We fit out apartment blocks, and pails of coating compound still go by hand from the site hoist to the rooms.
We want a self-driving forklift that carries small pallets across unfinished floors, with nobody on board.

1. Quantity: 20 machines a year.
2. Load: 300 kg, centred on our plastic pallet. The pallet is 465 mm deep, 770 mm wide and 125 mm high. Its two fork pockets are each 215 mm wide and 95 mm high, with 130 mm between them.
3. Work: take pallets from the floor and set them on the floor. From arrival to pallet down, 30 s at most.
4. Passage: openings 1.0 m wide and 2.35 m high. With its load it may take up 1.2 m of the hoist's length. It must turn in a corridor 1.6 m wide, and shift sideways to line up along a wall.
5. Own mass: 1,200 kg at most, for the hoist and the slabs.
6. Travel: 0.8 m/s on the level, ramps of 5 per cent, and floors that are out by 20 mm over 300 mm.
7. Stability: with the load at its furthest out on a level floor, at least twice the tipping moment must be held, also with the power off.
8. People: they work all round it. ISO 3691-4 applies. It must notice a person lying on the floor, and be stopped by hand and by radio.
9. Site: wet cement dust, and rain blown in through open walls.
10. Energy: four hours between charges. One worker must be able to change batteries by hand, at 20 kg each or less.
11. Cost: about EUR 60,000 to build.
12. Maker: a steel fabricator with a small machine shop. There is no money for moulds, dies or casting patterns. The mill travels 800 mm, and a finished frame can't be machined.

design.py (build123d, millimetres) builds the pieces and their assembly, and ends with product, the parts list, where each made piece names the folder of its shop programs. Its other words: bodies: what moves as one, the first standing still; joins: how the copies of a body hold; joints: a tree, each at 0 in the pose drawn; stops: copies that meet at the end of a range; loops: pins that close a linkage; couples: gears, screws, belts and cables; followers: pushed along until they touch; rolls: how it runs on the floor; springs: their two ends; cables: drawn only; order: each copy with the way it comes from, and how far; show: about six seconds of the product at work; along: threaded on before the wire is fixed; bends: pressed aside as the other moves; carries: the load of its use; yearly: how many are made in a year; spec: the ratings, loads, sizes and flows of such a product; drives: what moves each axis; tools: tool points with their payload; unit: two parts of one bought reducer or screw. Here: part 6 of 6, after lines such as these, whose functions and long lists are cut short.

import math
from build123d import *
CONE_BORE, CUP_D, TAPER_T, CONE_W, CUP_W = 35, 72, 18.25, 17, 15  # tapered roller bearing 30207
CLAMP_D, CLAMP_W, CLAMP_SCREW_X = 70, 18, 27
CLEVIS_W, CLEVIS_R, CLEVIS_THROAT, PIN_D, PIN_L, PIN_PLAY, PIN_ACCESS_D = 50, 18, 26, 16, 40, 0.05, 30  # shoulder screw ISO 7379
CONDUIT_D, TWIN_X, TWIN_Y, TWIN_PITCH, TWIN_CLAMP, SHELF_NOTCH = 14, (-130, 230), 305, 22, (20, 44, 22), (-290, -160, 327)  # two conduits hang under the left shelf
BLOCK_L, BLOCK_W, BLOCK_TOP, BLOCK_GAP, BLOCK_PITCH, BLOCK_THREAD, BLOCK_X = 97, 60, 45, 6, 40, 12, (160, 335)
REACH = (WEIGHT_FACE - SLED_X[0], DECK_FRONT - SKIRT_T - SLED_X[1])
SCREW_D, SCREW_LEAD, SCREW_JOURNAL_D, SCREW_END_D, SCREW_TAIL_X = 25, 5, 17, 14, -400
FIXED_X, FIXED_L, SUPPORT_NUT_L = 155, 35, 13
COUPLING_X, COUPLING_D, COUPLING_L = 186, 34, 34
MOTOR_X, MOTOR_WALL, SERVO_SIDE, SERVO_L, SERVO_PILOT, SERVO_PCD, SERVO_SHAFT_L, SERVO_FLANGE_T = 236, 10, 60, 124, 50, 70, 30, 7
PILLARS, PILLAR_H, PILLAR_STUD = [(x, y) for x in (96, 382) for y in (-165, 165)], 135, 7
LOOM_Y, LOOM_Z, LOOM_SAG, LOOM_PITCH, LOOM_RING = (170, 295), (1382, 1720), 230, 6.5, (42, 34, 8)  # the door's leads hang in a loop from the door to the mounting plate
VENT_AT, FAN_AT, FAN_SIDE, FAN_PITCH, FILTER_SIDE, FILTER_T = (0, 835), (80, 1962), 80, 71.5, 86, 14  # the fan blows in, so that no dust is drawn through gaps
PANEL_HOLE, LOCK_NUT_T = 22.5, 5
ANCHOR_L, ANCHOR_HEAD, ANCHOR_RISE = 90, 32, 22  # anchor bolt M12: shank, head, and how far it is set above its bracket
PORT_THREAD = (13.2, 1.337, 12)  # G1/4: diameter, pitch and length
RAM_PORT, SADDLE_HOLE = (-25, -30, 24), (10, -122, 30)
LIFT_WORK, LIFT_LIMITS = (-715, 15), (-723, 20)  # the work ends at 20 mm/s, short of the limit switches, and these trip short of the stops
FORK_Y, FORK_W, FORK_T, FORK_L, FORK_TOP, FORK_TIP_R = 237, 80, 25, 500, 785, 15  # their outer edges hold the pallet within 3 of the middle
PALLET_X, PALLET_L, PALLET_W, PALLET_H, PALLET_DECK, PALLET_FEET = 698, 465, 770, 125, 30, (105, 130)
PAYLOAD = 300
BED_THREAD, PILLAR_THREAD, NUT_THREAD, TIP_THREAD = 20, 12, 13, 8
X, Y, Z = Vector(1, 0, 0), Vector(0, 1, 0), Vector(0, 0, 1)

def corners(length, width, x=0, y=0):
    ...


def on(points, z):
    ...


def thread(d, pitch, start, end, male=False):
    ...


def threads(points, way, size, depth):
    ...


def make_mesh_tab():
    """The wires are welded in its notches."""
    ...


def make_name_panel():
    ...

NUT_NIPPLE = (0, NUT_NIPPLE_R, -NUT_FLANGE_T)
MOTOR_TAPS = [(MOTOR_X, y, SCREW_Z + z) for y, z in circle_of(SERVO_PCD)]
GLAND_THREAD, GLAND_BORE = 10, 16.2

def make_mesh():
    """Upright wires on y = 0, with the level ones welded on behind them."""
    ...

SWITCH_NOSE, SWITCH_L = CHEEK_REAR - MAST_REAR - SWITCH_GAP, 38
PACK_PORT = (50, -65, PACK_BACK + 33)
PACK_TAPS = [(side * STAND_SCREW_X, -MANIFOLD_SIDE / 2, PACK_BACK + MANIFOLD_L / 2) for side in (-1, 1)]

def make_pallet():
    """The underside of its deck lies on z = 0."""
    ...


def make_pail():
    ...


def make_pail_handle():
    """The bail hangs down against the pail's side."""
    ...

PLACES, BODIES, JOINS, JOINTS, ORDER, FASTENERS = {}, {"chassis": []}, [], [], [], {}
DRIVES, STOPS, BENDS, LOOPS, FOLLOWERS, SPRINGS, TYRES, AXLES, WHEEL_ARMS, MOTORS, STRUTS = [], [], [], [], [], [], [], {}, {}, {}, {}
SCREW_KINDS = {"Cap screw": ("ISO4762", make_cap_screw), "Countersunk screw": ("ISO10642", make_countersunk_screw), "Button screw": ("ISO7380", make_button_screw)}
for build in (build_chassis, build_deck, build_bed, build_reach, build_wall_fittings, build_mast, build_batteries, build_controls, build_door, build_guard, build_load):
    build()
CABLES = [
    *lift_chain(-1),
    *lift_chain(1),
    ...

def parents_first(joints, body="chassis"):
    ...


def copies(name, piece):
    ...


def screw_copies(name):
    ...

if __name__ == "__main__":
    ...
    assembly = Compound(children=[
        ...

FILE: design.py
        *copies("Name panel", make_name_panel()),  # Name panel
        *copies("Guard mesh", make_mesh()),  # Guard mesh
        *copies("Mesh tab", make_mesh_tab()),  # Mesh tab
        *copies("Pallet", make_pallet()),  # Pallet
        *copies("Pail", make_pail()),  # Pail
        *copies("Pail handle", make_pail_handle()),  # Pail handle
        *screw_copies("Button screw M4x8"),  # Button screw M4x8
        *screw_copies("Button screw M4x20"),  # Button screw M4x20
        *screw_copies("Button screw M4x25"),  # Button screw M4x25
        *screw_copies("Button screw M5x8"),  # Button screw M5x8
        *screw_copies("Button screw M5x12"),  # Button screw M5x12
        *screw_copies("Button screw M5x16"),  # Button screw M5x16
        *screw_copies("Button screw M6x10"),  # Button screw M6x10
        *screw_copies("Button screw M6x12"),  # Button screw M6x12
        *screw_copies("Button screw M6x30"),  # Button screw M6x30
        *screw_copies("Cap screw M3x6"),  # Cap screw M3x6
        *screw_copies("Cap screw M3x8"),  # Cap screw M3x8
        *screw_copies("Cap screw M5x8"),  # Cap screw M5x8
        *screw_copies("Cap screw M5x10"),  # Cap screw M5x10
        *screw_copies("Cap screw M5x12"),  # Cap screw M5x12
        *screw_copies("Cap screw M5x16"),  # Cap screw M5x16
        *screw_copies("Cap screw M5x30"),  # Cap screw M5x30
        *screw_copies("Cap screw M5x45"),  # Cap screw M5x45
        *screw_copies("Cap screw M6x12"),  # Cap screw M6x12
        *screw_copies("Cap screw M6x20"),  # Cap screw M6x20
        *screw_copies("Cap screw M6x40"),  # Cap screw M6x40
        *screw_copies("Cap screw M8x16"),  # Cap screw M8x16
        *screw_copies("Cap screw M8x25"),  # Cap screw M8x25
        *screw_copies("Cap screw M8x30"),  # Cap screw M8x30
        *screw_copies("Cap screw M8x35"),  # Cap screw M8x35
        *screw_copies("Cap screw M8x120"),  # Cap screw M8x120
        *screw_copies("Cap screw M10x20"),  # Cap screw M10x20
        *screw_copies("Cap screw M10x30"),  # Cap screw M10x30
        *screw_copies("Cap screw M10x50"),  # Cap screw M10x50
        *screw_copies("Cap screw M10x60"),  # Cap screw M10x60
        *screw_copies("Cap screw M10x65"),  # Cap screw M10x65
        *screw_copies("Cap screw M10x160"),  # Cap screw M10x160
        *screw_copies("Cap screw M12x20"),  # Cap screw M12x20
        *screw_copies("Cap screw M12x35"),  # Cap screw M12x35
        *screw_copies("Cap screw M16x30"),  # Cap screw M16x30
        *screw_copies("Cap screw M16x120"),  # Cap screw M16x120
        *screw_copies("Countersunk screw M6x20"),  # Countersunk screw M6x20
        *screw_copies("Countersunk screw M8x25"),  # Countersunk screw M8x25
        *screw_copies("Countersunk screw M10x25"),  # Countersunk screw M10x25
    ])

BLUE, BLACK, ZINC, YELLOW_ZINC = "#0a4fc4 paint", "black paint", "zinc steel", "#a5a27a zinc"
S235, S355, C45, DC01 = "mild steel S235", "structural steel S355", "steel C45", "steel DC01"
MADE = {
    (S355, YELLOW_ZINC): ["Wheel hub", "Roller plate right", "Roller plate left"],
    (DC01, YELLOW_ZINC): ["Wheel cover"],
    (C45, YELLOW_ZINC): ["Wheel washer"],
    ("alloy steel 42CrMo4", "steel"): ["Axle"],
    (C45, "blackened steel"): ["Bearing housing", "Cup spacer", "Spring plunger", "Sheave", "Sheave spacer"],
    ("phosphor bronze", "bronze"): ["Pivot bush"],
    ("hardened shaft steel", "steel"): ["Cross shaft", "Sheave shaft"],
    (S355, BLUE): ["Bogie", "Rear arm", "Clamp cap", "Pivot boss", "Spring rocker", "Lock lever", "Sled", "Mast foot", "Mast web right", "Mast web left", "Mast back", "Mast head", "Carriage plate", "Fork"],
    (S235, BLUE): ["Strut lug", "Chassis plate", "Chassis web", "Chassis side", "Cross tie", "Gusset", "Pedestal drum", "Drum lid", "Pedestal neck", "Pedestal flange", "Deck floor", "Deck skirt",
                   "Deck back", "Deck shelf", "Sill", "Rail beam", "Riser", "Cabinet shell", "Roof", "Mesh tab", "Tank ring", "Filler neck", "Pack stand", "Tank saddle"],
    (DC01, BLUE): ["Rear cover", "Tank shell", "Tank end"],
    (S235, BLACK): ["Counterweight"],
    (S235, ZINC): ["Nut bracket", "Chain bracket", "Switch dog", "Mounting plate"],
    (S355, "steel"): ["Guide post"],
    ("acetal (POM)", "black plastic"): ["Cable pulley"],
    (S355, ZINC): ["Yoke", "Cheek"],
    ("HDPE", "black plastic"): ["Cable duct"],
    ("aluminium 6061-T6", "aluminium"): ["Ledge left", "Ledge right"],
    ("aluminium 6061-T6", BLACK): ["Scanner spacer"],
    ("aluminium 5052-H32", "white paint"): ["Name panel"],
    ("aluminium 5052-H32", BLUE): ["Deck lid", "Battery cover"],
}


def bought(name, finish, material, grams, **more):
    return {"bought": name, "finish": finish, "material": material, "grams": grams, **more}


def port_thread(mouth):
    return thread(*PORT_THREAD[:2], mouth, Vector(mouth) + (PORT_THREAD[2] + 3) * Y)


GEARMOTOR = "geared servo motor 48 V 400 W, 35:1, keyed hollow shaft, with spring brake (44 N m at the output) and safety encoder"
ROLLER = "heavy-duty Mecanum roller 48 x 82 for 500 kg: cast NDI polyurethane 95 Shore A on an aluminium core, sealed needle and thrust bearings on a hardened 16 mm sleeve"
TAPER = "tapered roller bearing 30207"
RAIL = "linear guide size 30, rail 760 long with two blocks, with scrapers, double seals and grease reservoirs"
BALL_SCREW = "ball screw 25 x 5 with flanged nut and machined ends"
SERVO = "servo motor 48 V 400 W, 60 mm flange, with brake and absolute encoder"
RAM = "single-acting hydraulic cylinder, rod 40, stroke 380, with burst valve"
PACK = "hydraulic power pack 48 V 1.5 kW, 3.8 l/min, with relief and check valves, pressure-compensated proportional lowering valve (seat type, normally closed, 24 V 0.8 A) and pressure sensor"
PAIL = "pail of coating compound"
GUIDE = "combined roller bearing 4.054, 62.5 x 20, with welding pin and side roller"
STRUT = "hydraulic locking strut 20 kN, bore 40, stroke 34, with damping orifice, stroke sensor and a position-monitored 24 V seat valve that brakes it without current"
SUPPORT = "motor bracket with fixed support bearing 17, for a 60 mm servo motor, with dowel hole and slot"
HINGE = "torque hinge 3 N m for a proud door of 25 kg, with a stop at 110 degrees"
LATCH = "quarter-turn latch with lockable wing knob and detent, grip 28"
CLEVIS_THREAD = threads([(0, CLEVIS_W / 2 - PIN_L, 0)], -Y, 12, CLEVIS_W - PIN_L)
PANEL_THREAD = [thread(22, 1.5, (0, 0, 0), (0, 0, -GLAND_THREAD), True)]
PILLAR_THREADS = [thread(6, 1, (0, 0, 0), (0, 0, -PILLAR_STUD), True), *threads([(0, 0, PILLAR_H)], -Z, 6, PILLAR_THREAD)]
PLUG_THREAD = [thread(16, 1.5, (0, 0, 0), (0, 0, -8), True)]
BOUGHT = {
    "Roller": bought(ROLLER, "#e6d9d2 plastic", "TPU", 235),
    "Roller sleeve": bought(ROLLER, "steel", C45, 100),
    "Roller nut": {"bought": "ISO7040 M8", "finish": "blackened steel"},
    "Wheel key": bought("parallel key DIN 6885 A 8 x 7 x 56", "steel", C45, 24),
    "Tail key": bought("parallel key DIN 6885 A 8 x 7 x 28", "steel", C45, 12),
    "Bearing cone": bought(TAPER, "steel", "bearing steel 100Cr6", 200),
    "Bearing cup": bought(TAPER, "steel", "bearing steel 100Cr6", 120),
    "Shaft seal": bought("double-lip shaft seal 45 x 62 x 8", "black rubber", "rubber NBR", 18),
    "Axle nut": bought("self-locking bearing nut M35x1.5", "steel", C45, 60, threads=[thread(CONE_BORE, 1.5, (0, 0, 0), (0, 0, 8))]),
    "Gearmotor": bought(GEARMOTOR, BLACK, "aluminium 6061-T6", 7200),
    "Gearmotor output": bought(GEARMOTOR, "steel", C45, 300),
    "Shaft collar": bought("clamp collar 40 x 70 x 18", "blackened steel", C45, 340, threads=threads([(CLAMP_SCREW_X, -0.75, CLAMP_W / 2)], -Y, 6, 20)),
    "Arm spring": bought("elastomer spring 50 x 17 x 100, polyurethane 90 Shore A", "black rubber", "rubber", 210),
    "Plunger nut": {"bought": "ISO7040 M16"},
    "Strut barrel": bought(STRUT, BLACK, S355, 1900, threads=CLEVIS_THREAD),
    "Strut rod": bought(STRUT, "blackened steel", "alloy steel 42CrMo4", 700, threads=CLEVIS_THREAD),
    "Strut pin": bought("shoulder screw ISO 7379 16 x 40, M12", "blackened steel", "alloy steel 42CrMo4", 110, threads=[thread(12, 1.75, (0, 0, -PIN_L), (0, 0, -PIN_L - 18), True)]),
    "Grease nipple": bought("grease nipple DIN 71412 A M6x1", ZINC, S235, 3, threads=[thread(6, 1, (0, 0, 0), (0, 0, -5.5), True)]),
    "Clinch nut": {"bought": "CLINCH M6"},
    "Safety scanner": bought("3D ultrasonic safety sensor 24 V 5 W, field 180 x 180 degrees to 4 m, PL d", "black plastic", "PC", 250),
    "Guard mesh": bought("welded wire mesh, 4 mm wire, cut to size", BLUE, S235, 3850),
    "Isolator": bought("battery isolator switch 60 V 200 A", "black plastic", "PA6-GF30", 250),
    "Reach motor": bought(SERVO, BLACK, "aluminium 6061-T6", 1700),
    "Reach motor shaft": bought(SERVO, "steel", C45, 80),
    "Coupling": bought("clamp coupling 14 x 14, 34 x 34, with its screws", "aluminium", "aluminium 7075-T6", 70),
    "Ball screw": bought(BALL_SCREW, "steel", "bearing steel 100Cr6", 2200, threads=[thread(SCREW_JOURNAL_D, 1, (0, 0, COUPLING_X), (0, 0, FIXED_X + FIXED_L / 2 - 2), True)]),
    "Ball nut": bought(BALL_SCREW, "steel", "bearing steel 100Cr6", 380, threads=threads([NUT_NIPPLE], Z, 6, 8)),
    "Fixed support": bought(SUPPORT, "blackened steel", C45, 1900, threads=threads(MOTOR_TAPS, -X, 5, MOTOR_WALL + 3)),
    "Fixed support ring": bought(SUPPORT, "steel", "bearing steel 100Cr6", 120),
    "Support nut": bought("lock nut M17x1 with set screw", "blackened steel", C45, 25, threads=[thread(SCREW_JOURNAL_D, 1, (0, 0, 0), (0, 0, SUPPORT_NUT_L))]),
    "Beam dowel": {"bought": "ISO2338 8x20"},
    "Dowel": {"bought": "ISO2338 6x20"},
    "Bed shim": bought("peelable levelling shim 12 x 36 x 1", "steel", "stainless steel 304", 7),
    "Lid pillar": bought("hexagon pillar M6 x 135, male and female", ZINC, S235, 90, threads=PILLAR_THREADS),
    "Battery pillar": bought("hexagon pillar M6 x 130, male and female", ZINC, S235, 88, threads=PILLAR_THREADS),
    "Cover lip": bought("self-adhesive sealing strip 30 x 2, cut to length", "black rubber", "rubber NBR", 32),
    "Slot seal": bought("self-adhesive slit sealing strip 60 x 2, cut to length", "black rubber", "rubber NBR", 10),
    "Rail plug": bought("hole plug for size 30 rails", "black plastic", "acetal (POM)", 1),
    "Foam strip": bought("self-adhesive closed-cell foam strip 10 x 12, cut to length", "black rubber", "foam", 10),
    "Cable foam": bought("self-adhesive closed-cell foam cable entry, punched for nine cables", "black rubber", "foam", 8),
    "Cover gasket": bought("push-on edge seal of soft EPDM foam for 2 mm sheet, cut, mitred and bonded", "black rubber", "foam", 160),
    "Hinge frame leaf": bought(HINGE, BLACK, "zinc", 150),
    "Hinge door leaf": bought(HINGE, BLACK, "zinc", 85),
    "Latch body": bought(LATCH, BLACK, "zinc", 50, threads=PANEL_THREAD),
    "Latch knob": bought(LATCH, BLACK, "zinc", 85),
    "Latch cam": bought(LATCH, ZINC, S235, 20),
    "Loom ring": bought("cable guide ring 36 x 23 with M5 insert", "black plastic", "PA6", 9, threads=threads([(0, 0, 0)], Z, 5, LOOM_RING[2])),
    "Lidar gasket": bought("flat gasket 82 x 82 x 1.5", "black rubber", "rubber EPDM", 8),
    "Air filter": bought("louvred filter IP54 with mat, for an 80 mm fan", "dark grey plastic", "ABS", 45),
    "Filter nut": {"bought": "CLINCH M4"},
    "Tow eye": bought("eye bolt DIN 580 M16", ZINC, C45, 280, threads=[thread(16, 2, (0, 0, 0), (0, 0, -27), True)]),
    "Tow eye nut": {"bought": "ISO4032 M16"},
    "Wire eye": bought("eye bolt M5", "steel", "stainless steel 304", 6, threads=[thread(5, 0.8, (0, 0, 0), (0, 0, -8), True)]),
    "Mast channel": bought("rolled mast channel Standard 0 NbV, 86.5 x 36, cut to length", BLUE, S355, 10850),
    "Tank strap": bought("band clamp 190 x 20 with its bolt", "steel", "stainless steel 304", 150),
    "Hose fitting": bought("hose fitting G1/4: adapter and 90 degree swivel elbow", YELLOW_ZINC, S235, 130, threads=[thread(*PORT_THREAD[:2], (0, 0, 0), (0, 0, -PORT_THREAD[2]), True)]),
    "Weight nut": {"bought": "ISO7040 M16"},
    "Battery": bought("LiFePO4 battery 51.2 V 30 Ah with fuse, protection board and thermistors", "dark grey paint", DC01, 14000),
    "Rail": bought(RAIL, "steel", "bearing steel 100Cr6", 3400),
    "Rail block": bought(RAIL, "steel", "bearing steel 100Cr6", 880, threads=threads(on(corners(BLOCK_PITCH, BLOCK_PITCH), BLOCK_TOP), -Z, 8, BLOCK_THREAD)),
    "Anchor bolt": bought("anchor bolt M12 for leaf chain BL423, with its pin", "blackened steel", "alloy steel 42CrMo4", 140, threads=[thread(12, 1.75, (0, 0, 0), (0, 0, -ANCHOR_L), True)]),
    "Anchor nut": {"bought": "ISO4032 M12"},
    "Anchor lock nut": {"bought": "ISO7040 M12"},
    "Cable clamp": bought("block clamp for 6 mm cable", "black plastic", "PP", 9),
    "Hose clamp": bought("block clamp for 14 mm hose", "black plastic", "PP", 11),
    "Twin clamp": bought("twin block clamp for 14 mm conduits, with a tapped steel bush", "black plastic", "PP", 22, threads=threads([(0, 0, 0)], Z, 6, TWIN_CLAMP[2])),
    "Cable ring": bought("cable guide ring 56 x 70", "black plastic", "PA6", 12),
    "Carriage washer": {"bought": "ISO7089 M12"},
    "Ram rod": bought(RAM, "chrome", C45, 4500, threads=[port_thread(RAM_PORT)]),
    "Ram barrel": bought(RAM, BLACK, S355, 5500),
    "Sheave bearing inner": {"bought": "BEARING 6205"},
    "Sheave bearing outer": {"bought": "BEARING 6205"},
    "Sheave washer": bought("wide washer ISO 7093 M10", ZINC, S235, 12),
    "Guide stub": bought(GUIDE, "steel", S355, 260),
    "Guide cap": bought(GUIDE, "steel", C45, 12),
    "Guide shim": bought("shim ring DIN 988 45 x 55 x 1", "steel", "spring steel", 6),
    "Guide roller": bought(GUIDE, "steel", "bearing steel 100Cr6", 250),
    "Guide washer": bought("wide washer ISO 7094 M16", ZINC, S235, 85),
    "Power pack": bought(PACK, "aluminium", "aluminium 6061-T6", 5500, threads=[*threads(PACK_TAPS, Y, 10, 24), port_thread(PACK_PORT)]),
    "Pump motor": bought(PACK, "dark grey paint", S235, 7500),
    "Circlip": bought("circlip DIN 472 52 x 2", "blackened steel", "spring steel", 8, flexible=True),

    "Chassis grommet": bought("rubber grommet for a 56 hole in 12 plate", "black rubber", "rubber EPDM", 15),
    "Lower duct grommet": bought("rubber grommet for an 84 hole in 12 plate", "black rubber", "rubber EPDM", 24),
    "Upper duct grommet": bought("rubber grommet for an 84 hole in 8 plate", "black rubber", "rubber EPDM", 20),
    "Floor grommet": bought("rubber grommet for a 44 hole in 8 plate", "black rubber", "rubber EPDM", 10),
    "Scanner grommet": bought("rubber grommet for an 18 hole in 23 plate", "black rubber", "rubber EPDM", 6),
    "Hose grommet": bought("rubber grommet for a 32 hole in 20 plate", "black rubber", "rubber EPDM", 7),
    "Tank seal": {"bought": "ORING 115x3"},
    "Breather cap": bought("filler breather cap M16x1.5", "red plastic", "PA6", 20, threads=PLUG_THREAD),
    "Level glass": bought("domed oil level glass M16x1.5 of clear polyamide, with NBR seal", "clear", "PA6", 6, threads=PLUG_THREAD),
    "Drain plug": bought("magnetic drain plug M16x1.5 with NBR seal", ZINC, S235, 22, threads=PLUG_THREAD),
    "Roof plug": bought("blanking grommet for a 70 hole in 5 plate", "#0a4fc4 plastic", "rubber NBR", 40),
    "Wire encoder": bought("draw-wire encoder 24 V, 1 m", "aluminium", "aluminium 6061-T6", 350),
    "Proximity switch": bought("inductive proximity switch M12, 24 V, range 3", "steel", "brass C360", 25, threads=[thread(12, 1, (0, 0, 0), (0, 0, -SWITCH_NOSE), True)]),
    "Switch nut": bought("lock nut M12x1", "steel", "brass C360", 5, threads=[thread(12, 1, (0, 0, 0), (0, 0, 4))]),
    "Junction box": bought("sensor junction box, five M12 ports", "black plastic", "PA6-GF30", 130),
    "Pallet camera": bought("stereo depth camera 24 V 3 W", "black plastic", "aluminium 6061-T6", 120),
    "Tip sensor": bought("ultrasonic safety transducer for fork tips, wide lobe to 2.5 m, with lead and M8 plug", "black plastic", "PBT-GF30", 25),
    "Fork sensor unit": bought("two-channel evaluation unit 24 V 4 W, PL d, for two ultrasonic transducers, with ports for two safety sensors", "black plastic", "PBT-GF30", 130),
    "Plate standoff": {"bought": "STANDOFF M6x12"},
    "Board standoff": {"bought": "STANDOFF M3x12"},
    "Cable gland": bought("cable gland M22x1.5", "steel", "brass C360", 70, threads=PANEL_THREAD),
    "Panel nut": bought("lock nut M22x1.5", "steel", "brass C360", 10, threads=[thread(22, 1.5, (0, 0, 0), (0, 0, LOCK_NUT_T))]),
    "Fuse box": bought("fuse box with three fuses 80 V: 125 A, 32 A and 10 A", "black plastic", "PA6-GF30 V0", 300),
    "Precharge unit": bought("precharge module 60 V: relay with 24 V coil, 3 A fuse and 22 ohm resistor", "aluminium", "aluminium 6061-T6", 110),
    "Contactor": bought("DC contactor 80 V 200 A, coil 24 V 2 W", "black plastic", "PA6-GF30 V0", 430),
    "Distribution block": bought("two-pole distribution block 200 A with branch fuses", "grey plastic", "PA6-GF30 V0", 600),
    "Servo drive": bought("two-axis servo drive 48 V, 2 x 12 A, 2 x 35 A peak, with brake outputs, safe torque off, safe stop 1 and safely limited speed", "aluminium", "aluminium 6061-T6", 1200),
    "Converter": bought("DC converter 48 V to 24 V 360 W, with fused outputs", "aluminium", "aluminium 6061-T6", 900),
    "Safety controller": bought("modular two-channel safety controller 24 V 10 W, with encoder inputs", "yellow plastic", "PC V0", 900),
    "Stop receiver": bought("receiver of a radio emergency stop, 24 V 3 W, PL d", "yellow plastic", "PC V0", 250),
    "Computer": bought("fanless computer 24 V 40 W with CAN, Ethernet and Wi-Fi", "dark grey paint", "aluminium 6061-T6", 1700),
    "Inertial unit": bought("inertial measurement unit 5 V", "orange paint", "aluminium 6061-T6", 70),
    "Lidar": bought("3D lidar 24 V 7 W", "black plastic", "aluminium 6061-T6", 300),
    "Fan": bought("fan 24 V 2 W, 80 x 25", "black plastic", "PBT-GF30", 90, threads=threads(on(corners(FAN_PITCH, FAN_PITCH), 0), Z, 4, 25)),
    "Stop button": bought("emergency stop button 22 mm, two opening contacts", "red plastic", "PA6", 80, threads=PANEL_THREAD),
    "Reset button": bought("push button 22 mm", "blue plastic", "PA6", 40, threads=PANEL_THREAD),
    "Brake release": bought("key switch 22 mm", "black plastic", "PA6", 60, threads=PANEL_THREAD),
    "Beacon": bought("flashing beacon with LEDs, 24 V 3 W", "orange plastic", "PC", 80, threads=PANEL_THREAD),
    "Horn": bought("panel buzzer 24 V 2 W", "black plastic", "ABS", 35, threads=PANEL_THREAD),
    "Antenna": bought("panel antenna, 2.4 GHz", "black plastic", "ASA", 60, threads=PANEL_THREAD),
    "Charging socket": bought("charging socket 60 V 30 A, two poles and two pilot pairs, with cap", "black plastic", "PA6-GF30 V0", 60, threads=PANEL_THREAD),
    "Pallet": bought("plastic pallet", "black plastic", "HDPE", 6000, prop=True),
    "Pail": bought(PAIL, "#2fb0e6 plastic", "PP", 10000, prop=True),
    "Pail handle": bought(PAIL, "white plastic", "PP", 15, prop=True),
}
PIECES = {name: {"folder": name.lower().replace(" ", "_"), "material": material, "finish": finish} for (material, finish), names in MADE.items() for name in names}
PIECES["Input and output board"] = {"folder": "io_board", "material": "FR4", "finish": "green plastic"}
SCREW_FINISH = {"Cap screw M12x35": ZINC, "Countersunk screw M6x20": ZINC, "Countersunk screw M8x25": BLUE}
# Screws without a lock nut are set with medium thread-locker.
PIECES |= BOUGHT | {name: {"bought": f"{SCREW_KINDS[kind][0]} M{size}x{length}", "finish": SCREW_FINISH.get(name, "blackened steel")} for name, (kind, size, length) in FASTENERS.items()}

product = {
    "name": "Self-driving reach forklift for building sites",
    "yearly": 20,
    "pieces": PIECES,
    "bodies": BODIES,
    "joins": JOINS,
    "joints": parents_first(JOINTS),
    "stops": STOPS,
    "bends": BENDS,
    "loops": LOOPS,
    "followers": FOLLOWERS,
    "springs": SPRINGS,
    "couples": [{"follows": "reach screw", "drive": "reach", "ratio": -360 / SCREW_LEAD, "between": ["Ball screw-1", "Ball nut-1"], "unit": True},
                {"follows": "ram", "drive": "lift", "ratio": 0.5, "cable": True}],  # the ram drives the carriage, through the chains
    "rolls": {"along": [1, 0, 0], "wheels": TYRES},  # it also goes sideways and turns on the spot
    "drives": DRIVES,
    # The rating holds at a load centre 256 from the carriage plate. With the struts shut, the robot stands on its front axle: its own 1011 kg act 307 behind it and the rated load 408 ahead, so 2.5 times
    # the tipping moment is held. With the load out it then stands on 10 degrees, forks up, or 13, forks down.
    # It travels on free bogies, loaded with the mast drawn in or empty with it half out, and then stands on 13 degrees or more. The drives ramp at 0.8 m/s2, on gradients up to 7 per cent.
    # A load goes out only with all wheels braked. The bogies stay free for the first half of the reach, so that they share it on any floor; there the struts shut, as they do at a stop and without power.
    # The mast goes on only if both valves report shut, and is drawn back if either strut creeps by 0.5. With the mast further out it drives only with empty forks, at 0.3 m/s.
    # One roller carries a wheel, and is rated 500 kg. A front one has 380 kg with the load out (490 if the middle wheels bore nothing); a rear one 295 in loaded travel, and 480 on starting up the gradient.
    # The rear arms' preload carries the body level at every load, so the inertial unit reads the floor's own slope; it bars reaching out over 2 degrees.
    "tools": [{"on": "Fork-1", "at": [PALLET_X, 0, FORK_TOP], "payload_kg": PAYLOAD}],
    "carries": [{"on": ["Fork-1", "Fork-2"], "newtons": round(PAYLOAD * 9.81)}],
    "cables": CABLES,
    "order": ORDER,
    "show": [{"move": {"lift": LIFT_WORK[1]}, "seconds": 0.3}, {"move": {"reach": REACH[0]}, "seconds": 1.1}, {"move": {"roll": 700}, "seconds": 1.4}, {"move": {"reach": 0}, "seconds": 1.1},
             {"move": {"lift": PALLET_H - PALLET_DECK - FORK_TOP + 1}, "seconds": 1.4}, {"move": {"lift": 0}, "seconds": 1.2}],
    "spec": {"grams": 900000, "volts": 48, "watts": 4500},
}
